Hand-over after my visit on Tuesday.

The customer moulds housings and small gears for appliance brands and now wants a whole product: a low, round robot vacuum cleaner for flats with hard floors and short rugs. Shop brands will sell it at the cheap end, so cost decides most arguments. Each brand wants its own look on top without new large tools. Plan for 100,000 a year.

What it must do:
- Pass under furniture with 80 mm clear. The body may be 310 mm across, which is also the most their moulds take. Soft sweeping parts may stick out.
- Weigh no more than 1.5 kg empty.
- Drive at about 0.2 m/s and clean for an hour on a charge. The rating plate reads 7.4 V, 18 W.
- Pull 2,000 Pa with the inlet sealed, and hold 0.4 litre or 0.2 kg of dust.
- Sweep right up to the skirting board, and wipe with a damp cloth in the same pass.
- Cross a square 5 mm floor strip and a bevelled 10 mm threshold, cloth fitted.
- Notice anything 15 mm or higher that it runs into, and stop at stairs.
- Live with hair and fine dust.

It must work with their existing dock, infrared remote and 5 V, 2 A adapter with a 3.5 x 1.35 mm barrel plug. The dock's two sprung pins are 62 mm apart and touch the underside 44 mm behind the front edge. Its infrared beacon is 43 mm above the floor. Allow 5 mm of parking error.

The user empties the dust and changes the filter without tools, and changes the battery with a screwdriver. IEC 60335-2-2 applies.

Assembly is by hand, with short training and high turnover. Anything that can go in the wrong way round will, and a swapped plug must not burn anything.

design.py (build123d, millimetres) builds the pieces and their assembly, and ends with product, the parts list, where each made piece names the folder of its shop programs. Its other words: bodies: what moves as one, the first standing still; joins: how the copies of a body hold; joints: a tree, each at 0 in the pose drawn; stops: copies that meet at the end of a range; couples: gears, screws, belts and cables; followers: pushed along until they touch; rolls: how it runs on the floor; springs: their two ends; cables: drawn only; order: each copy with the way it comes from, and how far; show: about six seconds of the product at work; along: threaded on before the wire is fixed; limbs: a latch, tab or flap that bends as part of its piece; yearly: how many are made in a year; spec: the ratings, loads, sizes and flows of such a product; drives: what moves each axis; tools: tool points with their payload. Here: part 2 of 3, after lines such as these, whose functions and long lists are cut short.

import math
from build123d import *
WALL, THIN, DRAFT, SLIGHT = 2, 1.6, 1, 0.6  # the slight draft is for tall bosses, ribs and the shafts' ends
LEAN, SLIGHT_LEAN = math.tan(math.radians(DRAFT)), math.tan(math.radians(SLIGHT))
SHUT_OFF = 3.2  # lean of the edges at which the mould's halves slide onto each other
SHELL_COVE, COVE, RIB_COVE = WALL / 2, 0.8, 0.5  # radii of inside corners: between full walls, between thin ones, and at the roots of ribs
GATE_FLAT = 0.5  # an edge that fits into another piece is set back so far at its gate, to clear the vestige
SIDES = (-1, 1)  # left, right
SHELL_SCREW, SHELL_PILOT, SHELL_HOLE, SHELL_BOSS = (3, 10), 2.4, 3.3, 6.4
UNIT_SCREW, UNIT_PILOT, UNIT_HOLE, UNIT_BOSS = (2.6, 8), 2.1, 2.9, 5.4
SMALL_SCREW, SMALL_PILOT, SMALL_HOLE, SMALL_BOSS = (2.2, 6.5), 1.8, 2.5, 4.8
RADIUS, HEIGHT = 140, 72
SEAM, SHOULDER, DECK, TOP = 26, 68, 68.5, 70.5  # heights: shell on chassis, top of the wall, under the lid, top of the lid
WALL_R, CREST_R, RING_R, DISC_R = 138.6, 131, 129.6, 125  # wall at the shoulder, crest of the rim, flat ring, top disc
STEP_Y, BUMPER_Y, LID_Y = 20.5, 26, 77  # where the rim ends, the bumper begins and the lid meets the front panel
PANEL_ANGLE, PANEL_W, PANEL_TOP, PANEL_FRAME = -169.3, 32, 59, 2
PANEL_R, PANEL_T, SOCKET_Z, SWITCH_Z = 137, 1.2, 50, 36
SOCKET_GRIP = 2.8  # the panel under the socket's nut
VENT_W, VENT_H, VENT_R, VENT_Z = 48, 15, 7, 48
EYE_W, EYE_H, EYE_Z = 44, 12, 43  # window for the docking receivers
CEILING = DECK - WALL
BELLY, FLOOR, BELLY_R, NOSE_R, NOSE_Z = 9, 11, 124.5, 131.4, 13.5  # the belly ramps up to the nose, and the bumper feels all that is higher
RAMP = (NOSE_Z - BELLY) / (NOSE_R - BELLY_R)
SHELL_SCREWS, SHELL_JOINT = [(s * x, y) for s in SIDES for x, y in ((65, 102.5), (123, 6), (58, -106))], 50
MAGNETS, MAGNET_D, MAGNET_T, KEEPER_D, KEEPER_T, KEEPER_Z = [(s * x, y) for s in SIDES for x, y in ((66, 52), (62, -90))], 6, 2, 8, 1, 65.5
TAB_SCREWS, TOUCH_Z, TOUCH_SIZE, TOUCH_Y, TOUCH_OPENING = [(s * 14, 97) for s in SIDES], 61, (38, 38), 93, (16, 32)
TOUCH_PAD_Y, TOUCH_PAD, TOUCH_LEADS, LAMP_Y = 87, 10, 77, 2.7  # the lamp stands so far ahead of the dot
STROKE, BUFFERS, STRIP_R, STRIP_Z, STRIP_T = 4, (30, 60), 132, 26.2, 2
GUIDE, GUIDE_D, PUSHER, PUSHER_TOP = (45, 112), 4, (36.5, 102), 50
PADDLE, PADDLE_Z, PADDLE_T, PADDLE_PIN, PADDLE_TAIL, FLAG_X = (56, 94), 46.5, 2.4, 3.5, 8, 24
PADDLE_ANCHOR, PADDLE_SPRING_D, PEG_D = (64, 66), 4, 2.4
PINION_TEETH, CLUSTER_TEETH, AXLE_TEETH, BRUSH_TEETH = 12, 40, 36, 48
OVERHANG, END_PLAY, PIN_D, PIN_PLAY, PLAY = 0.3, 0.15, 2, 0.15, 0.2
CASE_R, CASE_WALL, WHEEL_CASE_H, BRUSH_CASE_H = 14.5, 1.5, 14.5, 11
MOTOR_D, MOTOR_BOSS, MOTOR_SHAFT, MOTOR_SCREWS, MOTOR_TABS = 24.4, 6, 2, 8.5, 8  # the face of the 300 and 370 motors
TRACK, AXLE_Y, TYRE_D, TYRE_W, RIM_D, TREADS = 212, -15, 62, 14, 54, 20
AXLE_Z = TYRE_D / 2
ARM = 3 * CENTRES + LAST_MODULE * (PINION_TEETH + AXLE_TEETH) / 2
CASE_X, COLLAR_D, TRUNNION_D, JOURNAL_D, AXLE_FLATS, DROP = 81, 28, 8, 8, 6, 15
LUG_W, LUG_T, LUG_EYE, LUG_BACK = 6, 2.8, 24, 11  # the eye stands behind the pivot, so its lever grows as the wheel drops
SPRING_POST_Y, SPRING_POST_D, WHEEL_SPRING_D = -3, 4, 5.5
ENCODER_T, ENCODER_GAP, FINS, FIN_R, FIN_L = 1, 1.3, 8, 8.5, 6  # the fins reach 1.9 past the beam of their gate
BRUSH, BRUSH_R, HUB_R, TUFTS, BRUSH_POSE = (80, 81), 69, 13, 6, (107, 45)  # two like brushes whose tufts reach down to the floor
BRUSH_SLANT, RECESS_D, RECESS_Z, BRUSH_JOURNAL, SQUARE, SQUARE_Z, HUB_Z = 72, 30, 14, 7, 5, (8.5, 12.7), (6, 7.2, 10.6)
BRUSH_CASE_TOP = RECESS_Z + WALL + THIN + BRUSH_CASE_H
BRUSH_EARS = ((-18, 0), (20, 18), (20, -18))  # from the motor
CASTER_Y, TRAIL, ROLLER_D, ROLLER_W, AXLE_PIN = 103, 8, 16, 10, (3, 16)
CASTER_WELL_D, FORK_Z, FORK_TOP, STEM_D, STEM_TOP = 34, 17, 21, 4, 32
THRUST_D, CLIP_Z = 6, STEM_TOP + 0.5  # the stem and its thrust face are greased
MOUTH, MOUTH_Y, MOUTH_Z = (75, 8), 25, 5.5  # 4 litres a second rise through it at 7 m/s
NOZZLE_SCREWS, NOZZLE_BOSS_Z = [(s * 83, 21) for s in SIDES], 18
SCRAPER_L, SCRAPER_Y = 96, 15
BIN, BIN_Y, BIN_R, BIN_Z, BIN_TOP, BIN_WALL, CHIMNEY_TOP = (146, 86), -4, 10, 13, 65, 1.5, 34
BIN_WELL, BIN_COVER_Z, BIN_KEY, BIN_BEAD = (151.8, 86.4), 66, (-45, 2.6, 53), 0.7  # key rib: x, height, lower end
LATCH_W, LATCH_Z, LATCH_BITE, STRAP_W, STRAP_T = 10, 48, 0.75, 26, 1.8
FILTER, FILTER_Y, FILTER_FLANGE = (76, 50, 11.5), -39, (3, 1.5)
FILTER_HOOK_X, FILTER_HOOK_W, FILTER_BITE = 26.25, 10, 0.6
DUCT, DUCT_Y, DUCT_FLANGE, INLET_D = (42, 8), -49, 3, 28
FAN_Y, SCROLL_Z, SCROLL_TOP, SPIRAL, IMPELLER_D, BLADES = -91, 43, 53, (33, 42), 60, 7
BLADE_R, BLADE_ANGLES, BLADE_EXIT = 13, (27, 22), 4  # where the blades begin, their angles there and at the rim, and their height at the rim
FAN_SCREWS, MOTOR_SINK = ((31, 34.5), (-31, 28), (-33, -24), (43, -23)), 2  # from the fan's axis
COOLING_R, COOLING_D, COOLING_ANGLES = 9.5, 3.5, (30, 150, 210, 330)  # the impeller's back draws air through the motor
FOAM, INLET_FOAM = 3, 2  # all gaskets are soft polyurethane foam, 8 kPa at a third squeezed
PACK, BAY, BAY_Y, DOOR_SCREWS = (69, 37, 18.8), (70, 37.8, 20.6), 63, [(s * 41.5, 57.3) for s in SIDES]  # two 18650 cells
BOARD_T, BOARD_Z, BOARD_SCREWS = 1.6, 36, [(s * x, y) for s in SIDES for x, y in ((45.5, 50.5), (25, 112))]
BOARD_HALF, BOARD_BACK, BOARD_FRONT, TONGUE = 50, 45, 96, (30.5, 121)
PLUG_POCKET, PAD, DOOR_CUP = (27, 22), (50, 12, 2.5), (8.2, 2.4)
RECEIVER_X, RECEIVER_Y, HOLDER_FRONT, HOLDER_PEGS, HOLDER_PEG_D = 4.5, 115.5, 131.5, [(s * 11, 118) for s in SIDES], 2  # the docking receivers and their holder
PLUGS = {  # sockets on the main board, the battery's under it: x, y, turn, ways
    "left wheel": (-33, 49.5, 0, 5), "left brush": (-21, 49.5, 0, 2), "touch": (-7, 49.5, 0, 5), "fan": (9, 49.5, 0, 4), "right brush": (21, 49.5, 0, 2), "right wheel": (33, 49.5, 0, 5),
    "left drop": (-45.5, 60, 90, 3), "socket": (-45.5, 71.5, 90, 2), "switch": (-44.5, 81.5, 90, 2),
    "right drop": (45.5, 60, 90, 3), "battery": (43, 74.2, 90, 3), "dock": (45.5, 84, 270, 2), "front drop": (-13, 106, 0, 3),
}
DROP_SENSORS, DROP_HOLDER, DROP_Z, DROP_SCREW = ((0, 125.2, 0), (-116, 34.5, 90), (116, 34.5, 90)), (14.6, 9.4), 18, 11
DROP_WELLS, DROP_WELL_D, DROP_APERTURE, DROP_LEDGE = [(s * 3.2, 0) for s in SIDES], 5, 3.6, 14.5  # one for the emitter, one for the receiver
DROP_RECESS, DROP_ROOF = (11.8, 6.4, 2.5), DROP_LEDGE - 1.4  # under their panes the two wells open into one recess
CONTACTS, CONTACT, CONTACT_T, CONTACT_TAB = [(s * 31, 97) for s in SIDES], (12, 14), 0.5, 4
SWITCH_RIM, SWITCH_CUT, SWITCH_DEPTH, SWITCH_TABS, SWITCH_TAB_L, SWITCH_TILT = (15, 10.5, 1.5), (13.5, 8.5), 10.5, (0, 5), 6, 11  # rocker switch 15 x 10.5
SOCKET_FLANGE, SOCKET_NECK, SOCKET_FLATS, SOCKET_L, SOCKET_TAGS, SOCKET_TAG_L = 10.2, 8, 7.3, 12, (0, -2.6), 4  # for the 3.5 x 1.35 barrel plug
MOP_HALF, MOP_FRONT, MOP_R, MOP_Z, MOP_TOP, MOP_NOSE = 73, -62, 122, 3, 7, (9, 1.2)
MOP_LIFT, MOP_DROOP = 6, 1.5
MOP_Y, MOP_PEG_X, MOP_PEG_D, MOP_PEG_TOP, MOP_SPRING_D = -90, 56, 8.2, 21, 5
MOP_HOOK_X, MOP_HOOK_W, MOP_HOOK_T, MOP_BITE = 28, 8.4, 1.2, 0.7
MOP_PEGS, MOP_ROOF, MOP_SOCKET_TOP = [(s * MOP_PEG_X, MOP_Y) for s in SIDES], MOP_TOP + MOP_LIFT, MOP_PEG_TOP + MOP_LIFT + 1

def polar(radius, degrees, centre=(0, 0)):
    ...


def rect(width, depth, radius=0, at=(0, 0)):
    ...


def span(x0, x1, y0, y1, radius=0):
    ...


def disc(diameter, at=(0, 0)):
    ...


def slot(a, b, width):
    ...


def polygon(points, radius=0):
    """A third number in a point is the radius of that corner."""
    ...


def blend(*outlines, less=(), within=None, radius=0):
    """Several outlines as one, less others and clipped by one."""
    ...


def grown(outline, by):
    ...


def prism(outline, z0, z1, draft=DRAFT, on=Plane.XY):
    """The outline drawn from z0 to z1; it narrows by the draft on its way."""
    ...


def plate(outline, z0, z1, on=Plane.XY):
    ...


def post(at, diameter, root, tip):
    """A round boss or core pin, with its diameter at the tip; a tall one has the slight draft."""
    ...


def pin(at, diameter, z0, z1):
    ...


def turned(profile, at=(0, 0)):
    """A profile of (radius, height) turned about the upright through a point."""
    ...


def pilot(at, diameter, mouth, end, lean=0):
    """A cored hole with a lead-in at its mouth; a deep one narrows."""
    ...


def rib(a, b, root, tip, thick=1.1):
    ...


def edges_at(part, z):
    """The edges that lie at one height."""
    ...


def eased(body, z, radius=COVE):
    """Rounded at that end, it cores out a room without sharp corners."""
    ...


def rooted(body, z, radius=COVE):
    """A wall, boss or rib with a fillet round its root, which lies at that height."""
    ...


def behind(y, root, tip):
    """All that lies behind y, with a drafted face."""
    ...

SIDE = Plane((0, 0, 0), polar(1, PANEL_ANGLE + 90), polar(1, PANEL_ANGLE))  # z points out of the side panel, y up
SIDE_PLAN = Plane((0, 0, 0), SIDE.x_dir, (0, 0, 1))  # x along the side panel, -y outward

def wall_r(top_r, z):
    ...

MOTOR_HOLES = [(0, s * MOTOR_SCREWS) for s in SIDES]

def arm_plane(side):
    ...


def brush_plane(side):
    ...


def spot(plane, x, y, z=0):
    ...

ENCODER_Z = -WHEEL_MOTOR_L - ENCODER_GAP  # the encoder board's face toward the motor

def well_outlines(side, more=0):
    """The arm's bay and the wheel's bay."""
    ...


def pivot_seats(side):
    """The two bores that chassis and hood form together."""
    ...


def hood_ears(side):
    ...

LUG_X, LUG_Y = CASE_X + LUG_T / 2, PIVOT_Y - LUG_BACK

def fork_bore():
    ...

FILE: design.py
def make_caster_fork():
    inner, z = ROLLER_W / 2 + 0.2, ROLLER_D / 2
    with BuildPart() as fork:
        add(pin((0, 0), CASTER_WELL_D - 4, FORK_Z, FORK_Z + WALL))
        add(post((0, 0), STEM_D + 4, FORK_Z + WALL, FORK_TOP))
        leg = polygon([(-TRAIL - 4.3, FORK_Z), (-TRAIL - 4, z - 1), (-TRAIL - 1.5, 2), (-TRAIL + 2.5, 2), (12.1, BELLY + 0.5), (12.3, FORK_Z)])  # a runner that lifts the roller onto steps
        add([plate(leg, -10, 10, Plane.YZ) & prism(span(s * (inner - 0.1), s * (inner + 2.9), -15, 15), FORK_Z, 0, SLIGHT) for s in SIDES])
        add(fork_bore(), mode=Mode.SUBTRACT)
        add(pilot((0, 0), STEM_D - 0.05, FORK_Z, FORK_TOP), mode=Mode.SUBTRACT)
    return fork.part


def make_caster_roller():
    r, h = ROLLER_D / 2, ROLLER_W / 2
    with BuildPart() as roller:
        with BuildSketch(Plane.XZ):
            with BuildLine():
                ThreePointArc((r - 1, -h + 0.4), (r, 0), (r - 1, h - 0.4))
                for s in SIDES:
                    Polyline((r - 1, s * (h - 0.4)), (r - 2.2, s * (h - 0.4)), (r - 2.4, s), (3.3, s), (3.2, s * h), ((AXLE_PIN[0] + PLAY) / 2, s * h), ((AXLE_PIN[0] + PLAY) / 2, 0))
            make_face()
        revolve(axis=Axis.Z)
    return roller.part


STEM_HEAD, STEM_END, CLIP_GROOVE, CLIP_T = (6.5, 1.4), CLIP_Z + 2.3, 3.2, 0.6


def make_caster_stem():
    r, groove = STEM_D / 2, CLIP_Z
    with BuildPart() as stem:
        add(turned([(0, FORK_Z - STEM_HEAD[1]), (STEM_HEAD[0] / 2, FORK_Z - STEM_HEAD[1]), (STEM_HEAD[0] / 2, FORK_Z), (r, FORK_Z), (r, groove), (CLIP_GROOVE / 2, groove), (CLIP_GROOVE / 2, groove + CLIP_T + 0.05), (r, groove + CLIP_T + 0.05), (r, STEM_END - 0.4), (r - 0.4, STEM_END), (0, STEM_END)]))
    return stem.part


def mouth(more=0):
    return rect(MOUTH[0] + 2 * more, MOUTH[1] + 2 * more, 3 + more, (0, MOUTH_Y))


def make_nozzle():
    x, y = NOZZLE_SCREWS[1]
    with BuildPart() as nozzle:
        half = [(SCRAPER_L / 2 + 6, SCRAPER_Y - 7), (x + 7, y - 7), (x + 7, y + 7), (MOUTH[0] / 2 + 7, MOUTH_Y + 14)]
        outline = polygon(half + [(-u, v) for u, v in half[::-1]], 4)
        add([plate(outline, BELLY, BELLY - 0.5), prism(outline, BELLY - 0.5, BELLY - WALL, 60)])  # bevelled, so that no edge catches a sill
        add([prism(mouth(1.5), BELLY, FLOOR), prism(mouth(1.6), BELLY - WALL, MOUTH_Z)])
        lip = MOUTH_Y + MOUTH[1] / 2
        ramp = plate(polygon([(lip + 1, BELLY), (lip + 1, MOUTH_Z), (lip + 1.8, MOUTH_Z), (lip + 12.4, BELLY - 0.6), (lip + 12.5, BELLY)]), -MOUTH[0], MOUTH[0], Plane.YZ)
        add([ramp & prism(span(x - 0.8, x + 0.8, lip, lip + 14), BELLY, MOUTH_Z) for x in (-35, -12, 12, 35)])  # ramps over thresholds
        add([post(at, UNIT_BOSS, BELLY, NOZZLE_BOSS_Z) for at in NOZZLE_SCREWS])  # screwed from inside the robot
        add(prism(mouth(0.1), MOUTH_Z, FLOOR), mode=Mode.SUBTRACT)
        add(plate(rect(SCRAPER_L + 0.4, 4.4, at=(0, SCRAPER_Y)), BELLY, BELLY - 1), mode=Mode.SUBTRACT)
        add(plate(rect(SCRAPER_L + 0.4, 1.4, at=(0, SCRAPER_Y)), BELLY, BELLY - WALL), mode=Mode.SUBTRACT)
        add([pilot(at, UNIT_PILOT + 0.05, NOZZLE_BOSS_Z, BELLY, SLIGHT_LEAN) for at in NOZZLE_SCREWS], mode=Mode.SUBTRACT)
    return nozzle.part


SCRAPER_SECTION = [(-2, BELLY), (-2, BELLY - 1), (-0.6, BELLY - 1), (-0.6, 0.6), (0.6, 0.6), (0.6, BELLY - 1), (2, BELLY - 1), (2, BELLY)]


def make_scraper():
    with BuildPart() as scraper:
        extrude(Plane.YZ * polygon(SCRAPER_SECTION), SCRAPER_L / 2, both=True)
    return scraper.part


def make_inlet_gasket():
    with BuildPart() as gasket:
        extrude(blend(mouth(4.5), less=[mouth(0.1)]), INLET_FOAM)
    return gasket.part


DUCT_Z = SCROLL_TOP + THIN + DUCT[1] / 2
DUCT_PLANE = Plane((0, DUCT_Y, DUCT_Z), (-1, 0, 0), (0, 1, 0))  # the face of the fan's mouth; z points at the bin
BIN_FLOOR = BIN_Z + BIN_WALL
FILTER_Z, FILTER_FACE = (BIN_FLOOR + BIN_TOP) / 2, FILTER_Y + FILTER[2]
STRAP_X = BIN[0] / 2 + 0.2


def bin_outline(more=0):
    return rect(BIN[0] + 2 * more, BIN[1] + 2 * more, BIN_R + more, (0, BIN_Y))


def bin_outlet():
    return prism(rect(DUCT[0] + 1, DUCT[1] + 0.8, 1.8), -20, 4.8, on=DUCT_PLANE)


def filter_hook_taper(side, top):
    return prism(rect(FILTER_HOOK_W, 8, at=(side * FILTER_HOOK_X, FILTER_FACE)), BIN_Z, top, SHUT_OFF)


def filter_hook_windows():
    """Through the floor under each barb; the filter frame's foot covers them."""
    return [filter_hook_taper(s, FILTER_Z + 1.3) & plate(span(-RADIUS, RADIUS, -RADIUS, FILTER_FACE + 0.05), BIN_Z, BIN_TOP) for s in SIDES]


def catch_taper():
    return prism(rect(BIN[0] + 5, LATCH_W, at=(0, BIN_Y)), BIN_TOP, LATCH_Z, SHUT_OFF)


def bin_room():
    """The inside, round the chimney with the shelf for its flap, and round the clean-air chamber's walls, on whose edges the filter frame seats."""
    back, front, half = BIN_Y - BIN[1] / 2, BIN_Y + BIN[1] / 2, FILTER[0] / 2
    shelf = span(-MOUTH[0] / 2 - BIN_WALL, MOUTH[0] / 2 + BIN_WALL, MOUTH_Y - MOUTH[1] / 2 - BIN_WALL, front + 8, 4.5)
    walls = [prism(span(s * (half - 1.5), s * (half + 1.2), back - 2, FILTER_Y + 2), BIN_FLOOR, BIN_TOP, SLIGHT) for s in SIDES]
    with BuildPart() as room:
        add(prism(bin_outline(-BIN_WALL), BIN_TOP, BIN_FLOOR))
        add([prism(shelf, BIN_FLOOR, CHIMNEY_TOP), *[wall & plate(span(-half - 2, half + 2, back, FILTER_Y), BIN_FLOOR, BIN_TOP) for wall in walls]], mode=Mode.SUBTRACT)
        foot = edges_at(room.part, BIN_FLOOR).filter_by(lambda edge: abs(edge.center().Y - FILTER_Y) > 0.1)
        on_walls = room.edges().filter_by(lambda edge: abs(edge.center().Y - BIN_Y) > BIN[1] / 2 - 3 and abs(edge.center().X) < half + 3 and BIN_FLOOR + 1 < edge.center().Z < BIN_TOP - 1)
        fillet(foot + on_walls, COVE)
    return room.part


def make_dust_bin():
    front, half = BIN_Y + BIN[1] / 2, FILTER[0] / 2
    with BuildPart() as box:
        add(prism(bin_outline(), BIN_TOP, BIN_Z))
        for s in SIDES:  # ramped catches for the cover's straps
            catch = [(BIN[0] / 2 - 1, BIN_TOP), (BIN[0] / 2 + 0.05, BIN_TOP), (STRAP_X + 0.2 + LATCH_BITE, LATCH_Z), (BIN[0] / 2 - 1, LATCH_Z)]
            add(plate(polygon([(s * x, z) for x, z in catch]), -LATCH_W, LATCH_W, Plane.XZ.offset(-BIN_Y)) & catch_taper())
        add(prism(slot((BIN_KEY[0], front), (BIN_KEY[0], front + BIN_KEY[1] - 0.9), 1.8), BIN_TOP, BIN_KEY[2], SLIGHT))  # key rib
        add(bin_room(), mode=Mode.SUBTRACT)
        # the chimney's bore, the core under its shelf, and a narrow bead that sinks into the gasket with 2 N
        add(plate(blend(mouth(1.5), less=[mouth(0.2)]), BIN_Z, BIN_Z - BIN_BEAD))
        add(prism(mouth(), BIN_Z, CHIMNEY_TOP), mode=Mode.SUBTRACT)
        under_shelf = span(-MOUTH[0] / 2, MOUTH[0] / 2, MOUTH_Y + MOUTH[1] / 2 + BIN_WALL + 0.1, front - BIN_WALL - 0.7, 1.5)
        add(eased(prism(under_shelf, BIN_Z, CHIMNEY_TOP - BIN_WALL), CHIMNEY_TOP - BIN_WALL), mode=Mode.SUBTRACT)
        # the filter frame's footing
        add(rib((-18, FILTER_FACE + 0.7), (18, FILTER_FACE + 0.7), BIN_FLOOR, BIN_FLOOR + 2.5))
        # guides: the frame's flanges run behind them, and stand on them if it is turned round
        add([rooted(rib((s * (half + 1.3), FILTER_Y + FILTER_FLANGE[1] + 1.3), (s * (half + 1.3), FILTER_FACE - 0.6), BIN_FLOOR, BIN_TOP - 0.7), BIN_FLOOR, RIB_COVE) for s in SIDES])
        # two hooks snap over the frame's cross bar, and let go at about 9 N
        add(filter_hook_windows(), mode=Mode.SUBTRACT)
        y, z = FILTER_FACE + 0.05, FILTER_Z + 0.75
        hook = polygon([(y, BIN_FLOOR), (y + 2.2, BIN_FLOOR), (y + 1.6, z + 3.2), (y + 0.6, z + 3.2), (FILTER_FACE - FILTER_BITE, z + 0.9), (FILTER_FACE - FILTER_BITE, z + 0.45), (y, z)])
        add([plate(hook, -half, half, Plane.YZ) & filter_hook_taper(s, FILTER_Z + 5) for s in SIDES])
        add(bin_outlet(), mode=Mode.SUBTRACT)
    return box.part


FLAP, FLAP_Y, FLAP_ROOT, FLAP_LIFT = (MOUTH[0] + 1, MOUTH[1] + 7.5, 0.05), MOUTH_Y + 2.5, 3, 50


def make_inlet_flap():
    with BuildPart() as flap:
        extrude(rect(FLAP[0], FLAP[1], 3), FLAP[2])
    return flap.part


def make_bin_cover():
    top, tip = BIN_COVER_Z + BIN_WALL, LATCH_Z - 6
    wells = [rect(28, 18, 5, (s * 18, BIN_Y)) for s in SIDES]
    with BuildPart() as cover:
        add(plate(blend(bin_outline(), rect(2 * (STRAP_X + STRAP_T), STRAP_W, at=(0, BIN_Y))), BIN_COVER_Z, top))
        skirt = blend(bin_outline(-BIN_WALL - 1.7), less=[bin_outline(-BIN_WALL - 2.9), span(-FILTER[0] / 2 - 2, FILTER[0] / 2 + 2, -RADIUS, FILTER_Y)])
        add(plate(skirt, BIN_COVER_Z, BIN_COVER_Z - 2.8))
        add([rooted(prism(grown(well, BIN_WALL), BIN_COVER_Z, top - 11.5), BIN_COVER_Z) for well in wells])  # finger wells
        add([eased(prism(well, top, top - 10), top - 10) for well in wells], mode=Mode.SUBTRACT)
        add([post((s * (BIN[0] / 2 - 9), MOUTH_Y + 6), 4, top, DECK - 0.1) for s in SIDES])  # under the lid, which holds the bin on its gasket
        y = FILTER_FACE + 0.1  # wedges with a lead-in of 2 draw the filter frame onto its seat
        wedge = polygon([(y, BIN_COVER_Z), (y, BIN_TOP - 0.8), (y + 2, BIN_TOP - 4), (y + 3.8, BIN_TOP - 4), (y + 5, BIN_COVER_Z)])
        add([plate(wedge, x - 1, x + 1, Plane.YZ) & prism(rect(1.4, 20, at=(x, y)), BIN_COVER_Z, BIN_TOP - 5, SLIGHT) for x in (-30, -10, 10, 30)])
        for s in SIDES:  # straps: two legs and a cross bar, which snaps under the bin's catch and ends in a tab for the nail
            strap = [(STRAP_X, BIN_COVER_Z), (STRAP_X + STRAP_T, BIN_COVER_Z), (STRAP_X + STRAP_T - 0.25, tip), (STRAP_X + 0.6, tip), (STRAP_X + 0.22, tip + 1.5)]
            add(plate(polygon([(s * x, z) for x, z in strap]), -STRAP_W, STRAP_W, Plane.XZ.offset(-BIN_Y)) & prism(rect(2 * RADIUS, STRAP_W, at=(0, BIN_Y)), BIN_COVER_Z, tip, 6))
        add(latch_windows(), mode=Mode.SUBTRACT)
    return cover.part


def latch_windows():
    return [prism(span(s * (STRAP_X - 0.95), s * (STRAP_X + 6), BIN_Y - LATCH_W / 2 - 0.6, BIN_Y + LATCH_W / 2 + 0.6), BIN_COVER_Z + BIN_WALL, LATCH_Z, SHUT_OFF) for s in SIDES]


def make_cover_gasket():
    half, back = FILTER[0] / 2, BIN_Y - BIN[1] / 2
    with BuildPart() as gasket:
        with BuildSketch():
            add(blend(bin_outline(), less=[bin_outline(-3.1)]))
            add(blend(span(-half - 1.2, half + 1.2, back, FILTER_Y + 4, 1), less=[span(-half + 2, half - 2, back + 3.1, FILTER_Y - 0.5, 1)]))
        extrude(amount=1.5)
    return gasket.part


def make_filter_frame():
    w, h, deep = FILTER
    with BuildPart() as frame:
        add(prism(rect(w, h + 0.5, 1), 0, deep, SLIGHT))
        add(plate(rect(w + 2 * FILTER_FLANGE[0], h - 3, 2), 0, FILTER_FLANGE[1]))  # flanges at the back only: it fits one way round
        add(prism(rect(w - 3, h - 2.5, 0.5), 0, deep - 1.2, SLIGHT), mode=Mode.SUBTRACT)
        with BuildSketch(Plane.XY.offset(deep)):
            with GridLocations((w - 6) / 4, (h - 6) / 2, 4, 2):
                RectangleRounded((w - 6) / 4 - 1.5, (h - 6) / 2 - 1.5, 1)
        extrude(amount=-1.2, mode=Mode.SUBTRACT)
    return frame.part


def make_filter():
    w, h, deep, pleats = FILTER[0] - 3.2, FILTER[1] - 2.7, FILTER[2] - 1.7, 14
    pitch = (w - 2) / pleats
    with BuildPart() as media:
        add(plate(rect(w, h, 0.6), 0, deep))
        for face, count, first in ((0, pleats, 0.5), (deep, pleats - 1, 1)):
            xs = [1 - w / 2 + (k + first) * pitch for k in range(count)]
            add([plate(polygon([(x - pitch / 2 + 0.4, face), (x + pitch / 2 - 0.4, face), (x, abs(deep - 0.9 - face) if not face else 0.9)]), 1 - h / 2, h / 2 - 1, Plane.XZ) for x in xs], mode=Mode.SUBTRACT)
    return media.part


def make_filter_mesh():
    with BuildPart() as mesh:
        extrude(rect(FILTER[0] - 3.4, FILTER[1] - 2.9, 0.6), 0.3)
    return mesh.part


def scroll_outline(more=0):
    """The air's way: from the tongue round the spiral and out through the diffuser."""
    start, turn, tongue, exit_y, exit_half = -100, 285, 2.6, -RADIUS - FAN_Y, VENT_W / 2 - 1
    on = lambda k: polar(SPIRAL[0] + (SPIRAL[1] - SPIRAL[0]) * k / 6 + more, start - turn * k / 6)
    nose = polar(SPIRAL[0] + tongue, start)
    lip = polar(tongue - more, -65, nose)
    with BuildSketch() as sketch:
        with BuildLine():
            for k in (0, 2, 4):
                ThreePointArc(on(k), on(k + 1), on(k + 2))
            Polyline(on(6), (exit_half + more * 1.15 - 2, exit_y), (-exit_half - more * 2.6 - 9, exit_y), lip)
            ThreePointArc(lip, polar(tongue - more, 5, nose), on(0))
        make_face()
    return sketch.face()


def scroll_body(more, foot):
    with BuildPart() as body:
        loft([Pos(0, 0, SCROLL_TOP) * scroll_outline(more), Pos(0, 0, foot) * scroll_outline(more - (SCROLL_TOP - foot) * LEAN)], ruled=True)
    return body.part


def fan_rim():
    return blend(scroll_outline(THIN), *[slot(at, (at[0] * 0.8, at[1] * 0.8), 8) for at in FAN_SCREWS], within=disc(2 * WALL_R - 7, (0, -FAN_Y)))


FAN_MOTOR_Z = SCROLL_Z - MOTOR_SINK - THIN
COOLING_HOLES = [polar(COOLING_R, angle) for angle in COOLING_ANGLES]
FAN_MOUTH = DUCT_PLANE.offset(-FAN_Y)  # as seen from the fan's axis


def make_fan_scroll():
    with BuildPart() as scroll:
        add(scroll_body(THIN - 0.1, SCROLL_Z - THIN))
        add(plate(fan_rim(), SCROLL_TOP, SCROLL_TOP - THIN))
        add(post((0, 0), MOTOR_D + 3, SCROLL_Z - THIN, FAN_MOTOR_Z))
        add(eased(scroll_body(0, SCROLL_Z), SCROLL_Z), mode=Mode.SUBTRACT)
        add(post((0, 0), MOTOR_D - 0.4, SCROLL_Z, SCROLL_Z - MOTOR_SINK), mode=Mode.SUBTRACT)
        add(scroll_trim(), mode=Mode.INTERSECT)
        add(prism(span(-VENT_W / 2, 5.8 - VENT_W / 2, -SPIRAL[1] - 6, 2 - SPIRAL[1]), SCROLL_TOP, SCROLL_Z), mode=Mode.SUBTRACT)  # the outlet's slanted wall ends blunt
        add([pin((0, 0), MOTOR_BOSS + 0.1, FAN_MOTOR_Z, SCROLL_Z), *[pin(at, 2.2, FAN_MOTOR_Z, SCROLL_Z) for at in MOTOR_HOLES]], mode=Mode.SUBTRACT)
        add([pin(at, COOLING_D, FAN_MOTOR_Z, SCROLL_Z) for at in COOLING_HOLES], mode=Mode.SUBTRACT)
        add([pin(at, SHELL_HOLE, SCROLL_TOP - THIN, SCROLL_TOP) for at in FAN_SCREWS], mode=Mode.SUBTRACT)
    return scroll.part


def scroll_trim():
    """The outlet ends just short of the grille."""
    return prism(disc(2 * WALL_R - 7.2, (0, -FAN_Y)), SCROLL_TOP, FAN_MOTOR_Z - 1, SHUT_OFF)


def duct_room():
    reach, end = DUCT_Y - FAN_Y, DUCT[0] / 2 - 1
    narrow = DUCT[0] / 2 - (reach + end) * SLIGHT_LEAN
    way = prism(rect(2 * DUCT[0], DUCT[1]), 0, -reach - DUCT[0] / 2, SLIGHT, on=FAN_MOUTH)
    room = way & plate(polygon([(DUCT[0] / 2, reach), (-DUCT[0] / 2, reach), (-narrow, -end, end), (narrow, -end, end)]), SCROLL_TOP, CEILING)
    return room.fillet(1.5, room.edges().filter_by(Axis.Z, reverse=True).filter_by(lambda edge: edge.center().Y < reach - 1))


def make_fan_cover():
    reach = DUCT_Y - FAN_Y
    with BuildPart() as cover:
        add(plate(fan_rim(), SCROLL_TOP, SCROLL_TOP + THIN))
        add(prism(blend(slot((0, 0), (0, 2 * reach), DUCT[0] + 2 * THIN), within=span(-DUCT[0], DUCT[0], -DUCT[0], reach)), SCROLL_TOP, DUCT_Z + DUCT[1] / 2 + THIN))
        fillet(edges_at(cover.part, SCROLL_TOP + THIN) & cover.edges(Select.NEW), COVE)  # the duct's root
        add(plate(rect(DUCT[0] + 2 * DUCT_FLANGE + 1, DUCT[1] + 2 * DUCT_FLANGE + 0.4, 1), 0, -THIN, FAN_MOUTH))
        add(duct_room(), mode=Mode.SUBTRACT)
        add(turned([(0, SCROLL_TOP), (INLET_D / 2, SCROLL_TOP), (INLET_D / 2, SCROLL_TOP + WALL + 0.5), (0, SCROLL_TOP + WALL + 0.5)]), mode=Mode.SUBTRACT)
        add([pin(at, SHELL_HOLE, SCROLL_TOP, SCROLL_TOP + THIN) for at in FAN_SCREWS], mode=Mode.SUBTRACT)
    return cover.part


def make_duct_gasket():
    with BuildPart() as gasket:
        extrude(blend(rect(DUCT[0] + 2 * DUCT_FLANGE + 1, DUCT[1] + 2 * DUCT_FLANGE + 0.4, 1), less=[rect(*DUCT, 1.5)]), FOAM)
    return gasket.part


IMPELLER_FOOT, IMPELLER_TOP = SCROLL_Z + 0.7, SCROLL_TOP - 0.5
IMPELLER_RIM, IMPELLER_BORE = IMPELLER_TOP - BLADE_EXIT, IMPELLER_FOOT + 4.6


def blade_outline():
    """One arc that meets both blade angles, curved back from the way it turns."""
    r1, r2 = BLADE_R, IMPELLER_D / 2 - 0.7
    c1, c2 = (math.cos(math.radians(angle)) for angle in BLADE_ANGLES)
    arc = (r2**2 - r1**2) / (2 * (r2 * c2 - r1 * c1))
    centre = math.sqrt(r1**2 + arc**2 - 2 * r1 * arc * c1)
    on = lambda r: polar(r, -math.degrees(math.acos((r**2 + centre**2 - arc**2) / (2 * r * centre))))
    with BuildSketch() as blade:
        SlotArc(Edge.make_three_point_arc(on(r1), on((r1 + r2) / 2), on(r2)), 1.3)
    return blade.face()


def make_fan_impeller():
    """Its dished back narrows the channels toward the rim: at 19,000 rpm it takes 5.5 mN m for 4 litres a second, and under 6.5 at any flow."""
    foot, r, t, flat = IMPELLER_FOOT, IMPELLER_D / 2, 1.2, BLADE_R - 1.5
    with BuildPart() as impeller:
        one = prism(blade_outline(), foot, IMPELLER_TOP, SLIGHT)
        add([Rot(0, 0, k * 360 / BLADES) * one for k in range(BLADES)])
        add(turned([(0, foot - 1), (r + 1, foot - 1), (r + 1, IMPELLER_RIM - t / 2), (flat, foot + t / 2), (0, foot + t / 2)]), mode=Mode.SUBTRACT)
        hub = [(4.2, foot + t, t), (2.4, IMPELLER_BORE), (1, IMPELLER_BORE + 1.4), (0, IMPELLER_BORE + 1.4), (0, foot - 2), (2.9, foot - 2), (3, foot, t / 2)]
        rise = (IMPELLER_RIM - t - foot) / (r - flat)
        add(turned([*hub, (flat, foot), (r + 1, IMPELLER_RIM - t + rise), (r + 1, IMPELLER_RIM + rise), (flat, foot + t)]))
        fillet(impeller.edges(Select.NEW), t / 2)  # the blades' roots
        add(pin((0, 0), IMPELLER_D, foot - 2, IMPELLER_TOP), mode=Mode.INTERSECT)
        add(pilot((0, 0), MOTOR_SHAFT - 0.06, foot - 2, IMPELLER_BORE), mode=Mode.SUBTRACT)
    return impeller.part


DOOR_T = 1.6
BAY_TOP, POCKET_END = BELLY + DOOR_T + BAY[2], BAY[0] / 2 - 2.5 + PLUG_POCKET[0]
DOOR_SEAT, DOOR_FRONT = BELLY + DOOR_CUP[1] + DOOR_T, PLUGS["battery"][1] + PLUG_POCKET[1] / 2 + 1.2


def plug_pocket(more=0):
    """Under the battery's socket and open to the bay: with the pack drawn out on its lead, finger and thumb reach the plug."""
    y = PLUGS["battery"][1]
    return span(BAY[0] / 2 - 2.5 - more, POCKET_END + more, y - PLUG_POCKET[1] / 2 - more, y + PLUG_POCKET[1] / 2 + more, 1.5 + more)


def door_outline(more=0):
    over_pocket = span(BAY[0] / 2 - 6 - more, POCKET_END + 1 + more, DOOR_SCREWS[1][1] - more, DOOR_FRONT + more, 2 + more)
    return blend(rect(BAY[0] + 4 + 2 * more, BAY[1] + 3.6 + 2 * more, 3 + more, (0, BAY_Y)), over_pocket, slot(*DOOR_SCREWS, DOOR_CUP[0] + 1 + 2 * more))


def drop_sensor_planes():
    return [Plane((x, y, 0), polar(1, angle), (0, 0, 1)) for x, y, angle in DROP_SENSORS]


def drop_wells():
    return [spot(plane, *at)[:2] for plane in drop_sensor_planes() for at in DROP_WELLS]


def floor_z(at):
    """The chassis's floor under a boss; it rises with the ramp."""
    return FLOOR + max(math.hypot(*at) + 1.5 - BELLY_R, 0) * RAMP


def mop_hook_slots():
    return [plate(span(s * (MOP_HOOK_X - MOP_HOOK_T - 1.6), s * (MOP_HOOK_X + 0.1), MOP_Y - MOP_HOOK_W / 2 - 1, MOP_Y + MOP_HOOK_W / 2 + 1), MOP_ROOF, MOP_ROOF + THIN) for s in SIDES]

def make_chassis():
    rim, lip = WALL_R - 0.1, wall_r(WALL_R - WALL, SEAM) - 0.25
    towers = [(at, BOARD_Z, UNIT_PILOT) for at in BOARD_SCREWS] + [((x, y + FAN_Y), SCROLL_TOP - THIN, SHELL_PILOT) for x, y in FAN_SCREWS]
    pegs = [((s * x, y), seat, d, top) for s in SIDES for (x, y), seat, d, top in ((GUIDE, STRIP_Z - 0.1, GUIDE_D, STRIP_Z + 5), (PADDLE, PADDLE_Z, PADDLE_PIN, PADDLE_Z + 9), (PADDLE_ANCHOR, PADDLE_Z + PADDLE_T, PEG_D, PADDLE_Z + PADDLE_T + 6))]
    ear_bosses = [spot(brush_plane(s), *at)[:2] for s in SIDES for at in BRUSH_EARS]
    sensor_bosses = [spot(plane, DROP_SCREW, 0)[:2] for plane in drop_sensor_planes()]
    brushes, caster, gear_seat = [(s * BRUSH[0], BRUSH[1]) for s in SIDES], (0, CASTER_Y), BRUSH_CASE_TOP - BRUSH_CASE_H
    with BuildPart() as chassis:
        # the bowl: full behind, drawn in behind the bumper's skirt
        add(turned([(0, BELLY), (NOSE_R - 1.1, BELLY), (rim - 0.1, SEAM - 3.5), (rim, SEAM), (lip, SEAM), (lip - 0.1, SEAM + 2), (0, SEAM + 2)]))
        add(behind(STEP_Y - WALL + 0.4, SEAM + 2, SEAM) + behind(STEP_Y + 0.6, SEAM, BELLY), mode=Mode.INTERSECT)
        add(turned([(0, BELLY), (NOSE_R - 0.2, BELLY), (NOSE_R, SEAM), (0, SEAM)]))
        ramp_top = lambda r: (r, FLOOR + (r - BELLY_R + 0.6) * RAMP)
        rear_room = turned([(0, FLOOR), (BELLY_R - 0.6, FLOOR), ramp_top(NOSE_R + 1.1), (lip - 1.5, SEAM - 4.5), (lip - 1.35, SEAM + 2), (0, SEAM + 2)])
        add(rear_room & (behind(STEP_Y - WALL + 0.6, SEAM, FLOOR) + behind(STEP_Y, SEAM + 2, SEAM)), mode=Mode.SUBTRACT)
        add(turned([(0, FLOOR), (BELLY_R - 0.6, FLOOR), (*ramp_top(NOSE_R - 1.9), SHELL_COVE), (NOSE_R - 1.75, SEAM), (0, SEAM)]), mode=Mode.SUBTRACT)
        add(plate(span(-PANEL_W / 2 - 2.2, PANEL_W / 2 + 2.2, -RADIUS, -DISC_R), SEAM, SEAM + 2, SIDE_PLAN), mode=Mode.SUBTRACT)
        stay = PANEL_R - SOCKET_GRIP
        for s in SIDES:  # stays behind the side panel
            x = s * (PANEL_W / 2 - 0.5)
            add(prism(span(x - 1.1, x + 1.1, -stay - 2, -stay + 10), FLOOR, PANEL_TOP - 4, SLIGHT, SIDE_PLAN) & plate(polygon([(-stay + 11, FLOOR), (-stay + 5, FLOOR), (-stay - 1.5, SEAM - 5), (-stay - 1.5, SEAM), (-stay, SEAM), (-stay, PANEL_TOP), (-stay + 11, PANEL_TOP)]), -RADIUS, RADIUS, Plane((0, 0, 0), SIDE_PLAN.y_dir, SIDE_PLAN.x_dir)))
        standing = lambda body, radius=COVE: rooted(body, FLOOR, radius)
        # wheel wells
        flare = (AXLE_Z - BELLY) * LEAN
        for s in SIDES:
            add([standing(prism(outline, FLOOR, AXLE_Z)) for outline in well_outlines(s, THIN + flare)])
            add([standing(prism(slot(a, b, SHELL_BOSS + 0.4), FLOOR, AXLE_Z, SLIGHT)) for a, b in hood_ears(s)])
            add([prism(outline, BELLY, AXLE_Z) for outline in well_outlines(s, flare)], mode=Mode.SUBTRACT)
            add(pivot_seats(s), mode=Mode.SUBTRACT)
        # battery bay, recesses for brushes and caster, towers and bosses
        add(standing(plate(door_outline(THIN), FLOOR, BELLY + DOOR_T + 1.8)))
        add([prism(outline, FLOOR, BAY_TOP + THIN) for outline in (rect(BAY[0] + 2 * THIN + 0.6, BAY[1] + 2 * THIN + 0.6, 3.6, (0, BAY_Y)), plug_pocket(THIN))])
        add([standing(post(at, RECESS_D + 2 * THIN, FLOOR, RECESS_Z + WALL)) for at in brushes])
        add([standing(post(caster, CASTER_WELL_D + 2 * THIN, FLOOR, FORK_TOP + WALL)), rooted(post(caster, STEM_D + 4, FORK_TOP + WALL, STEM_TOP), FORK_TOP + WALL)])
        add(prism(span(-7, 7, BAY_Y + BAY[1] / 2 + 1, CASTER_Y - CASTER_WELL_D / 2 + 1), FLOOR, FORK_TOP + WALL))
        add([standing(post(at, 9.8, FLOOR, SHELL_JOINT)) for at in SHELL_SCREWS])
        add([standing(post(at, 6.6, FLOOR, top)) for at, top, _ in towers] + [standing(post(at, 6.6, FLOOR, seat)) for at, seat, _, _ in pegs])
        add([turned([(0, seat), (d / 2 + 0.04, seat), (d / 2 + 0.04 - (top - seat) * LEAN, top - 0.5), (d / 2 - 0.5, top), (0, top)], at) for at, seat, d, top in pegs])
        add([standing(post(at, UNIT_BOSS, FLOOR, gear_seat)) for at in ear_bosses] + [standing(post(at, UNIT_BOSS + 3.6, FLOOR, NOZZLE_BOSS_Z + THIN)) for at in NOZZLE_SCREWS])
        add([post(at, DOOR_CUP[0] + 3.4, FLOOR, DOOR_SEAT + THIN) for at in DOOR_SCREWS] + [post(at, UNIT_BOSS, FLOOR, DOOR_SEAT + 9) for at in DOOR_SCREWS])
        # the drop sensors' holders: black walls part emitter and receiver, from the board down past their panes
        add([standing(prism(rect(*DROP_HOLDER, 3), FLOOR, DROP_Z, on=plane)) for plane in drop_sensor_planes()] + [standing(post(at, SMALL_BOSS, FLOOR, DROP_Z), RIB_COVE) for at in sensor_bosses])
        # the mop's recess and its sockets
        add(standing(prism(mop_outline(1.5 + THIN), FLOOR, MOP_ROOF + THIN)))
        add([rooted(post(at, MOP_PEG_D + 3.7, MOP_ROOF + THIN, MOP_SOCKET_TOP + THIN), MOP_ROOF + THIN) for at in MOP_PEGS])
        # the bin's rests and fences
        fence = BIN[0] / 2 - (BIN_TOP - BIN_Z) * LEAN + 1
        add([standing(rib((s * x, BIN_Y - 36), (s * x, BIN_Y + y), FLOOR, BIN_Z), RIB_COVE) for s in SIDES for x, y in ((20, 10), (56, 36))])
        add([standing(rib((s * fence, BIN_Y - 28), (s * fence, BIN_Y + 28), FLOOR, BIN_Z + 4), RIB_COVE) for s in SIDES])
        # all that is cored from below
        add(turned([(BELLY_R, BELLY), (RADIUS + 5, BELLY), (RADIUS + 5, BELLY + (RADIUS + 5 - BELLY_R) * RAMP)]), mode=Mode.SUBTRACT)
        add(eased(prism(rect(BAY[0] + 0.6, BAY[1] + 0.6, 2, (0, BAY_Y)), BELLY, BAY_TOP), BAY_TOP), mode=Mode.SUBTRACT)
        add(plate(door_outline(0.2), BELLY, BELLY + DOOR_T), mode=Mode.SUBTRACT)
        add(prism(plug_pocket(), BELLY, BAY_TOP + THIN), mode=Mode.SUBTRACT)
        add([eased(post(at, RECESS_D, BELLY, RECESS_Z), RECESS_Z) for at in brushes] + [eased(post(caster, CASTER_WELL_D, BELLY, FORK_TOP + 0.4), FORK_TOP + 0.4)], mode=Mode.SUBTRACT)
        add(pin(caster, THRUST_D, FORK_TOP, FORK_TOP + 0.4))  # thrust face
        add([pin(at, BRUSH_JOURNAL + 3.3, RECESS_Z, RECESS_Z + WALL) for at in brushes] + [pilot(caster, STEM_D + PLAY, FORK_TOP, STEM_TOP)], mode=Mode.SUBTRACT)
        add([post(at, 6.8, BELLY, SHELL_JOINT - WALL) for at in SHELL_SCREWS], mode=Mode.SUBTRACT)
        add([pin(at, SHELL_HOLE, SHELL_JOINT - WALL, SHELL_JOINT) for at in SHELL_SCREWS], mode=Mode.SUBTRACT)
        add([post(at, 3.6, BELLY, top - 10.5) for at, top, _ in towers] + [post(at, 3.6, BELLY, seat - THIN) for at, seat, _, _ in pegs], mode=Mode.SUBTRACT)
        add([post(at, UNIT_BOSS + 0.3, BELLY, NOZZLE_BOSS_Z) for at in NOZZLE_SCREWS] + [pin(at, UNIT_HOLE, NOZZLE_BOSS_Z, NOZZLE_BOSS_Z + THIN) for at in NOZZLE_SCREWS], mode=Mode.SUBTRACT)
        add([post(at, DOOR_CUP[0] + 0.3, BELLY, DOOR_SEAT) for at in DOOR_SCREWS] + [pilot(at, UNIT_PILOT + 0.05, DOOR_SEAT, DOOR_SEAT + 7.5, SLIGHT_LEAN) for at in DOOR_SCREWS], mode=Mode.SUBTRACT)
        add([eased(prism(mop_outline(1.5), BELLY, MOP_ROOF), MOP_ROOF), *[post(at, MOP_PEG_D + 0.5, MOP_ROOF, MOP_SOCKET_TOP) for at in MOP_PEGS], *mop_hook_slots()], mode=Mode.SUBTRACT)
        # pilots from above, and openings in the floor
        add([pilot(at, d + 0.05, top, top - 9, SLIGHT_LEAN) for at, top, d in towers] + [pilot(a, SHELL_PILOT + 0.1, AXLE_Z, floor_z(a), SLIGHT_LEAN) for s in SIDES for a, _ in hood_ears(s)], mode=Mode.SUBTRACT)
        add([pilot(at, UNIT_PILOT, gear_seat, FLOOR - 0.5) for at in ear_bosses] + [pilot(at, SMALL_PILOT, DROP_Z, FLOOR + 0.8) for at in sensor_bosses], mode=Mode.SUBTRACT)
        add(plate(mouth(1.7), BELLY, FLOOR), mode=Mode.SUBTRACT)
        add([eased(prism(rect(*DROP_RECESS), BELLY, DROP_ROOF, on=plane), DROP_ROOF, RIB_COVE) for plane in drop_sensor_planes()], mode=Mode.SUBTRACT)
        add([post(at, DROP_WELL_D, DROP_Z, DROP_LEDGE) for at in drop_wells()] + [post(at, DROP_APERTURE, BELLY, DROP_LEDGE) for at in drop_wells()], mode=Mode.SUBTRACT)
        add([plate(rect(CONTACT_TAB + 0.4, 1.2, at=(x, y + s * (CONTACT[1] / 2 + 0.75))), BELLY, FLOOR + COVE) for x, y in CONTACTS for s in SIDES], mode=Mode.SUBTRACT)
    return chassis.part


def make_battery_door():
    cup, sunk = DOOR_CUP
    with BuildPart() as door:
        extrude(Pos(0, 0, BELLY) * door_outline(), DOOR_T)
        add(plate(span(0, RADIUS, DOOR_FRONT - GATE_FLAT, RADIUS), BELLY, BELLY + DOOR_T), mode=Mode.SUBTRACT)
        for y in (BAY_Y + s * (BAY[1] / 2 - 0.8) for s in SIDES):  # stiffeners, in the corners that the round cells leave free
            add(rib((-BAY[0] / 2 + 4, y), (BAY[0] / 2 - 4, y), BELLY + DOOR_T, BELLY + DOOR_T + 3.8))
        add([post(at, cup, BELLY + DOOR_T, DOOR_SEAT) for at in DOOR_SCREWS])
        add([post(at, UNIT_BOSS, BELLY, BELLY + sunk) for at in DOOR_SCREWS] + [pin(at, UNIT_HOLE, BELLY, DOOR_SEAT) for at in DOOR_SCREWS], mode=Mode.SUBTRACT)  # the screws' heads lie sunk
    return door.part


def make_battery_pad():
    with BuildPart() as pad:
        extrude(rect(*PAD[:2], 3), PAD[2])
    return pad.part


def make_drop_window():
    """A pane for one well: the emitter and the receiver have one each."""
    r, nose = DROP_WELL_D / 2 - 0.05, DROP_APERTURE / 2 - 0.05
    with BuildPart() as window:
        add(turned([(0, -1.2), (nose - 0.3, -1.2), (nose, -0.9), (nose, 0), (r, 0), (r, 1), (0, 1)]))
        add(plate(span(r - GATE_FLAT, r + 1, -r, r), 0, 1), mode=Mode.SUBTRACT)
    return window.part


HOLDER_Z, HOLDER_TOP, HOLDER_WALL = BOARD_Z + BOARD_T, EYE_Z + EYE_H / 2 - 0.2, 1.2


def holder_body():
    hood = prism(span(-RECEIVER_X - 5.3, RECEIVER_X + 5.3, RECEIVER_Y - 3.2, HOLDER_FRONT + 1), HOLDER_Z, HOLDER_TOP)
    return hood & prism(span(-RADIUS, RADIUS, 0, HOLDER_FRONT), HOLDER_Z, HOLDER_TOP, SHUT_OFF)


def make_receiver_holder():
    """A black hood with a wall between the docking receivers: 16 degrees off the beacon, one of them is in its shade."""
    with BuildPart() as holder:
        add(holder_body())
        rooms = [prism(span(s * 0.6, s * (RECEIVER_X + 5.3 - HOLDER_WALL), RECEIVER_Y - 3.2 + HOLDER_WALL, HOLDER_FRONT + 2, 1), HOLDER_Z, HOLDER_TOP - HOLDER_WALL) for s in SIDES]
        add([eased(room, HOLDER_TOP - HOLDER_WALL, HOLDER_WALL / 2) for room in rooms], mode=Mode.SUBTRACT)
        for x, y in HOLDER_PEGS:
            add(plate(span(x - math.copysign(2, x), x + math.copysign(1.8, x), y - 2, y + 2, 0.5), HOLDER_Z, HOLDER_Z + HOLDER_WALL))
            r, end = HOLDER_PEG_D / 2 - 0.1, BOARD_Z - 0.6
            add(turned([(0, HOLDER_Z), (r, HOLDER_Z), (r, BOARD_Z), (r - 0.3, end), (0, end)], (x, y)))
    return holder.part


CONTACT_FOLD = 4


def dock_contact(folded):
    """A plate under the belly whose two tabs pass the floor and are bent over on it."""
    t, r, y = CONTACT_T, CONTACT_T, CONTACT[1] / 2
    top = FLOOR + t + CONTACT_FOLD - r + math.pi * (r + t / 2) / 2 - t
    with BuildPart() as contact:
        add(plate(rect(*CONTACT, 1.5), BELLY - t, BELLY))
        for s in SIDES:
            leg = [(s * y, BELLY - t / 2), (s * (y + r + t / 2), BELLY - t / 2)]
            leg += [(s * (y + r + t / 2), FLOOR + t / 2), (s * (y - CONTACT_FOLD + r), FLOOR + t / 2)] if folded else [(s * (y + r + t / 2), top - r)]
            with BuildSketch(Plane.YZ):
                with BuildLine():
                    FilletPolyline((s * (y - 1), BELLY - t / 2), *leg[1:], radius=r + t / 2)
                trace(line_width=t)
            extrude(amount=CONTACT_TAB / 2, both=True)
    return contact.part


def make_dock_contact():
    return dock_contact(True)


def make_keeper():
    with BuildPart() as keeper:
        extrude(disc(KEEPER_D), KEEPER_T)
    return keeper.part


# The mop's cloth is wetted by hand, and there is no water tank
CLOTH_FRONT, MOP_BARB_Z = MOP_FRONT - MOP_NOSE[0] - 2, MOP_ROOF + THIN + MOP_DROOP


def mop_outline(more=0, front=MOP_FRONT):
    return blend(span(-MOP_HALF - more, MOP_HALF + more, -RADIUS, front + more), within=disc(2 * (MOP_R + more)), radius=4 + more)


def mop_hook_taper(top):
    return prism(rect(2 * (MOP_HOOK_X + 2.5), MOP_HOOK_W, at=(0, MOP_Y)), MOP_Z, top, SHUT_OFF)


def mop_hook_windows():
    inner, top = MOP_HOOK_X - (MOP_BARB_Z - MOP_Z) * SLIGHT_LEAN, MOP_BARB_Z + MOP_BITE + 0.2
    return [prism(span(s * inner, s * MOP_HALF, MOP_Y - MOP_HOOK_W, MOP_Y + MOP_HOOK_W), MOP_Z, top, SLIGHT) & mop_hook_taper(top) for s in SIDES]


def make_mop_plate():
    (run, keel), floor = MOP_NOSE, MOP_Z + THIN
    across = lambda section: plate(polygon(section), -RADIUS, RADIUS, Plane.YZ)
    with BuildPart() as mop:
        add(prism(mop_outline(), MOP_TOP, keel))
        # its nose, bevelled at 30 degrees, lifts it over floor strips and shields the cloth's edge
        underside = [(MOP_FRONT + 1, MOP_TOP), (MOP_FRONT - run, keel), (CLOTH_FRONT + 0.5, keel), (CLOTH_FRONT + 0.4, MOP_Z), (-RADIUS, MOP_Z), (-RADIUS, 0), (MOP_FRONT + 1, 0)]
        add(across(underside), mode=Mode.SUBTRACT)
        add(prism(mop_outline(-THIN), MOP_TOP, floor) & across([(MOP_FRONT - 2.2, MOP_TOP), (MOP_FRONT - 6.4, floor), (-RADIUS, floor), (-RADIUS, MOP_TOP)]), mode=Mode.SUBTRACT)
        add([rib((x, MOP_FRONT - 6), (x, -math.sqrt(MOP_R**2 - x**2) + 1.2), floor, MOP_TOP) for x in (-40, 0, 40)])
        add(rib((-MOP_HALF + 1, MOP_Y + 8), (MOP_HALF - 1, MOP_Y + 8), floor, MOP_TOP))
        # hollow pegs, whose bores grip the springs' end coils
        r = MOP_PEG_D / 2
        add([turned([(0, floor), (r + 0.17, floor), (r, MOP_PEG_TOP - 0.6), (r - 0.4, MOP_PEG_TOP), (0, MOP_PEG_TOP)], at) for at in MOP_PEGS])
        bore = MOP_SPRING_D / 2
        add([turned([(0, floor), (bore - 0.03, floor), (bore + 0.15, floor + 3), (bore + 0.3, MOP_PEG_TOP), (0, MOP_PEG_TOP)], at) for at in MOP_PEGS], mode=Mode.SUBTRACT)
        # two hooks are its lower stop; a pull of about 10 N takes it off
        add(mop_hook_windows(), mode=Mode.SUBTRACT)
        x, z, barb = MOP_HOOK_X, MOP_BARB_Z, MOP_HOOK_X + 0.1 + MOP_BITE
        root = x - (z - floor) * SLIGHT_LEAN
        hook = [(root - MOP_HOOK_T, floor), (root, floor), (x - 0.1 * SLIGHT_LEAN, z - 0.1), (barb, z + MOP_BITE), (barb, z + MOP_BITE + 0.4), (x - 0.2, z + 3.4), (x - MOP_HOOK_T + 0.05, z + 3.4)]
        add([plate(polygon([(s * u, v) for u, v in hook]), -MOP_HOOK_W, MOP_HOOK_W, Plane.XZ.offset(-MOP_Y)) & mop_hook_taper(z + 4) for s in SIDES])
    return mop.part


def make_hook_tape():
    with BuildPart() as tape:
        extrude(rect(110, 12), 1)
    return tape.part


def make_mop_cloth():
    with BuildPart() as cloth:
        extrude(mop_outline(0, CLOTH_FRONT), 2)
    return cloth.part


def main_board_outline():
    x, y = TONGUE
    half = [(BOARD_HALF, BOARD_BACK), (BOARD_HALF, BOARD_FRONT), (x, BOARD_FRONT), (x, y)]
    return half + [(-x, y) for x, y in half[::-1]]


def make_main_board():
    with BuildPart() as board:
        extrude(polygon(main_board_outline(), 1.5), BOARD_T)
        add([pin(at, UNIT_HOLE, 0, BOARD_T) for at in BOARD_SCREWS] + [pin(at, HOLDER_PEG_D, 0, BOARD_T) for at in HOLDER_PEGS], mode=Mode.SUBTRACT)
    return board.part


def make_touch_board():
    with BuildPart() as board:
        extrude(rect(*TOUCH_SIZE, 1.5, (0, TOUCH_Y)), BOARD_T)
        add([pin(at, SMALL_HOLE, 0, BOARD_T) for at in TAB_SCREWS], mode=Mode.SUBTRACT)
    return board.part


DROP_BOARD, DROP_T, DROP_PADS = (-13.5, 14.5, -3.3, 3.3), 1, [(-11.5, y) for y in (1.9, 0, -1.9)]


def make_drop_sensor_board():
    with BuildPart() as board:
        extrude(span(*DROP_BOARD, 1), DROP_T)
        add(pin((DROP_SCREW, 0), SMALL_HOLE, 0, DROP_T), mode=Mode.SUBTRACT)
    return board.part


ENCODER_BOARD, ENCODER_BORE, TAB_SLOT, ENCODER_LEADS = (-12, 12, -13.4, 18), MOTOR_BOSS + 0.15, 2.6, 15  # the motor's rear boss centres it


def make_encoder_board():
    with BuildPart() as board:
        extrude(span(*ENCODER_BOARD, 4), ENCODER_T)
        add([pin((0, 0), ENCODER_BORE, 0, ENCODER_T), *[pin((s * MOTOR_TABS, 0), TAB_SLOT, 0, ENCODER_T) for s in SIDES]], mode=Mode.SUBTRACT)
    return board.part


WHEEL_SPRING_L = SPRING_POST_Y - SPRING_POST_D / 2 - 0.1 - LUG_Y - LUG_W / 2
PADDLE_SPRING_L = PADDLE[1] - PADDLE_ANCHOR[1] - PEG_D
MOP_SPRING_L = MOP_SOCKET_TOP - MOP_Z - THIN
WHEEL_WIRE, PADDLE_WIRE, MOP_WIRE = 0.55, 0.35, 0.3  # the wheel springs pull 6 N; harder ones lift the body as it reverses on a rug


def coil(diameter, wire, length):
    with BuildPart() as spring:
        extrude(blend(disc(diameter), less=[disc(diameter - 2 * wire)]), length)
    return spring.part


def make_wheel_spring():
    return coil(WHEEL_SPRING_D, WHEEL_WIRE, WHEEL_SPRING_L)


def make_paddle_spring():
    return coil(PADDLE_SPRING_D, PADDLE_WIRE, PADDLE_SPRING_L)


def make_mop_spring():
    return coil(MOP_SPRING_D, MOP_WIRE, MOP_SPRING_L)


# Bought parts
def motor(length, diameter=MOTOR_D, vents=()):
    with BuildPart() as can:
        add(pin((0, 0), diameter, 0, 2.5 - length))
        fillet(can.edges().group_by(Axis.Z)[-1], 0.9)
        add([pin((0, 0), diameter - 1, 2.5 - length, -length), pin((0, 0), MOTOR_BOSS, 1.2, -length - 2.1)])
        add([plate(rect(0.4, 2.4, at=(s * MOTOR_TABS, 0)), -length, -length - 2.5) for s in SIDES])
        add([pin((0, 0), MOTOR_SHAFT + 0.04, 2, -length - 3), *[pin(at, 2, 0, -4) for at in MOTOR_HOLES], *[pin(at, COOLING_D, 0, -length) for at in vents]], mode=Mode.SUBTRACT)
    return can.part


def rod(diameter, z0, z1, edge):
    with BuildPart() as bar:
        add(pin((0, 0), diameter, z0, z1))
        chamfer(bar.edges().filter_by(GeomType.CIRCLE), edge)
    return bar.part


def make_battery():
    with BuildPart() as pack:
        with BuildSketch(Plane.YZ):
            SlotOverall(PACK[1], PACK[2])
        extrude(amount=PACK[0] / 2, both=True)
    return pack.part


def make_touch_foam():
    with BuildPart() as foam:
        extrude(rect(TOUCH_PAD, TOUCH_PAD), TOUCH_PAD)
    return foam.part


def screw(d, length, head, height, point):
    """Pan head with a cross recess."""
    with BuildPart() as pan:
        add(turned([(0, -length), (0.1 * d if point > 1 else 0.38 * d, -length), (d / 2, point - length), (d / 2, 0), (head / 2, 0), (head / 2, 0.52 * height), (0.43 * head, 0.82 * height), (0.32 * head, height), (0, height)]))
        add([prism(rect(*size), height, 0.4 * height, 4) for size in ((0.5 * head, 0.12 * head), (0.12 * head, 0.5 * head))], mode=Mode.SUBTRACT)
    return pan.part


def tapping_screw(size):
    d, length = size
    return screw(d, length, 1.9 * d, 0.83 * d, 0.8 * d)


def make_clip():
    with BuildPart() as clip:
        extrude(blend(disc(7), less=[disc(CLIP_GROOVE), polygon([(0, -1.3), (4, -1.6), (4, 1.6), (0, 1.3)])]), CLIP_T)
    return clip.part


def make_switch_housing():
    (length, width, rim), (cut_l, cut_w) = SWITCH_RIM, SWITCH_CUT
    with BuildPart() as housing:
        extrude(rect(length, width, 1), rim)
        chamfer(housing.faces().sort_by(Axis.Z)[-1].edges(), 0.5)
        extrude(rect(cut_l - 0.3, cut_w - 0.3), -SWITCH_DEPTH)
        with BuildSketch(Plane.XZ):  # snap wedges
            end = cut_l / 2 - 0.2
            Polygon((end, -0.8), (end + 0.75, -2.4), (end, -0.65 * SWITCH_DEPTH), align=None)
            mirror(about=Plane.YZ)
        extrude(amount=0.22 * cut_w, both=True)
        add(plate(rect(cut_l - 2.3, cut_w - 1.7), -4, rim), mode=Mode.SUBTRACT)
        add(plate(disc(1.3, (0, rim / 2)), 0.4 - cut_w / 2, cut_w / 2 - 0.4, Plane.XZ), mode=Mode.SUBTRACT)
        add([plate(rect(0.8, 2.8, at=(x, 0)), -SWITCH_DEPTH, -SWITCH_DEPTH - SWITCH_TAB_L) for x in SWITCH_TABS])
    return housing.part


def make_switch_rocker():
    r, half, top = SWITCH_CUT[0] / 2 - 1.3, SWITCH_CUT[1] / 2 - 1, SWITCH_RIM[2] / 2 + 0.3
    rise = top + r * math.tan(math.radians(SWITCH_TILT))
    with BuildPart() as rocker:
        add(plate(blend(disc(2 * r), within=polygon([(0, top), (-r, rise), (-r, -2), (r, -2), (r, rise)])), -half, half, Plane.XZ))
        add(plate(disc(1.2), -half - 0.55, half + 0.55, Plane.XZ))
    return rocker.part


def make_socket():
    with BuildPart() as socket:
        add(plate(blend(disc(SOCKET_NECK), within=rect(SOCKET_NECK + 1, SOCKET_FLATS)), 0, -SOCKET_L))
        add(pin((0, 0), SOCKET_FLANGE, 0, 1.5))
        chamfer(socket.edges().group_by(Axis.Z)[-1], 0.5)
        add(pin((0, 0), 3.9, 1.5, -7.5), mode=Mode.SUBTRACT)
    return socket.part


def make_socket_contacts():
    with BuildPart() as metal:
        add(pin((0, 0), 1.3, -7.5, 0.9))
        add([plate(rect(1.6, 0.3, at=(0, y)), -SOCKET_L, -SOCKET_L - SOCKET_TAG_L) for y in SOCKET_TAGS])
    return metal.part


def make_socket_nut():
    with BuildPart() as nut:
        with BuildSketch(Plane.XY.offset(-SOCKET_GRIP)):
            RegularPolygon(5, 6, major_radius=False)
            Circle(SOCKET_NECK / 2, mode=Mode.SUBTRACT)
        extrude(amount=-2)
    return nut.part


# Places
UP, DOWN, AHEAD, BACK, RIGHT = (0, 0, 1), (0, 0, -1), (0, 1, 0), (0, -1, 0), (1, 0, 0)
FLIP = Rot(180, 0, 0)
ARMS, DRIVES = [arm_plane(s).location for s in SIDES], [brush_plane(s).location for s in SIDES]
WHEELS = [arm * Pos(ARM, 0, TRACK / 2 - CASE_X) for arm in ARMS]
ENCODERS = [arm * Pos(0, 0, ENCODER_Z) * FLIP * Rot(0, 0, turn) for arm, turn in zip(ARMS, (0, 180))]
BRUSHES = [Pos(s * BRUSH[0], BRUSH[1]) * Rot(0, 0, turn) for s, turn in zip(SIDES, BRUSH_POSE)]
BRUSH_GEARS = [Pos(s * BRUSH[0], BRUSH[1], BRUSH_CASE_TOP) * Rot(0, 0, turn) * FLIP for s, turn in zip(SIDES, BRUSH_POSE)]
FAN, CASTER = Pos(0, FAN_Y), Pos(0, CASTER_Y)
FAN_MOTOR = FAN * Pos(0, 0, FAN_MOTOR_Z)
SWITCH, SOCKET = SIDE.location * Pos(0, SWITCH_Z, PANEL_R), SIDE.location * Pos(0, SOCKET_Z, PANEL_R)
FILTER_PLACE = Plane((0, FILTER_Y, FILTER_Z), (-1, 0, 0), AHEAD).location
DROP_BOARDS = [plane.location * Pos(0, 0, DROP_Z + DROP_T) * FLIP for plane in drop_sensor_planes()]
SPRING_Z, PADDLE_SPRING_Z = AXLE_Z + LUG_EYE, PADDLE_Z + PADDLE_T + PADDLE_SPRING_D / 2 + 0.5
ALONG_Y = Rot(-90, 0, 0)


def brush_turns(k):
    """How far the second and first cluster and the pinion of a brush drive stand from their mesh at rest."""
    way = brush_plane(SIDES[k]).x_dir
    out = math.degrees(math.atan2(way.Y, way.X)) - BRUSH_POSE[k]
    second = -out * BRUSH_TEETH / PINION_TEETH
    first = -second * CLUSTER_TEETH / PINION_TEETH
    return second, first, -first * CLUSTER_TEETH / PINION_TEETH
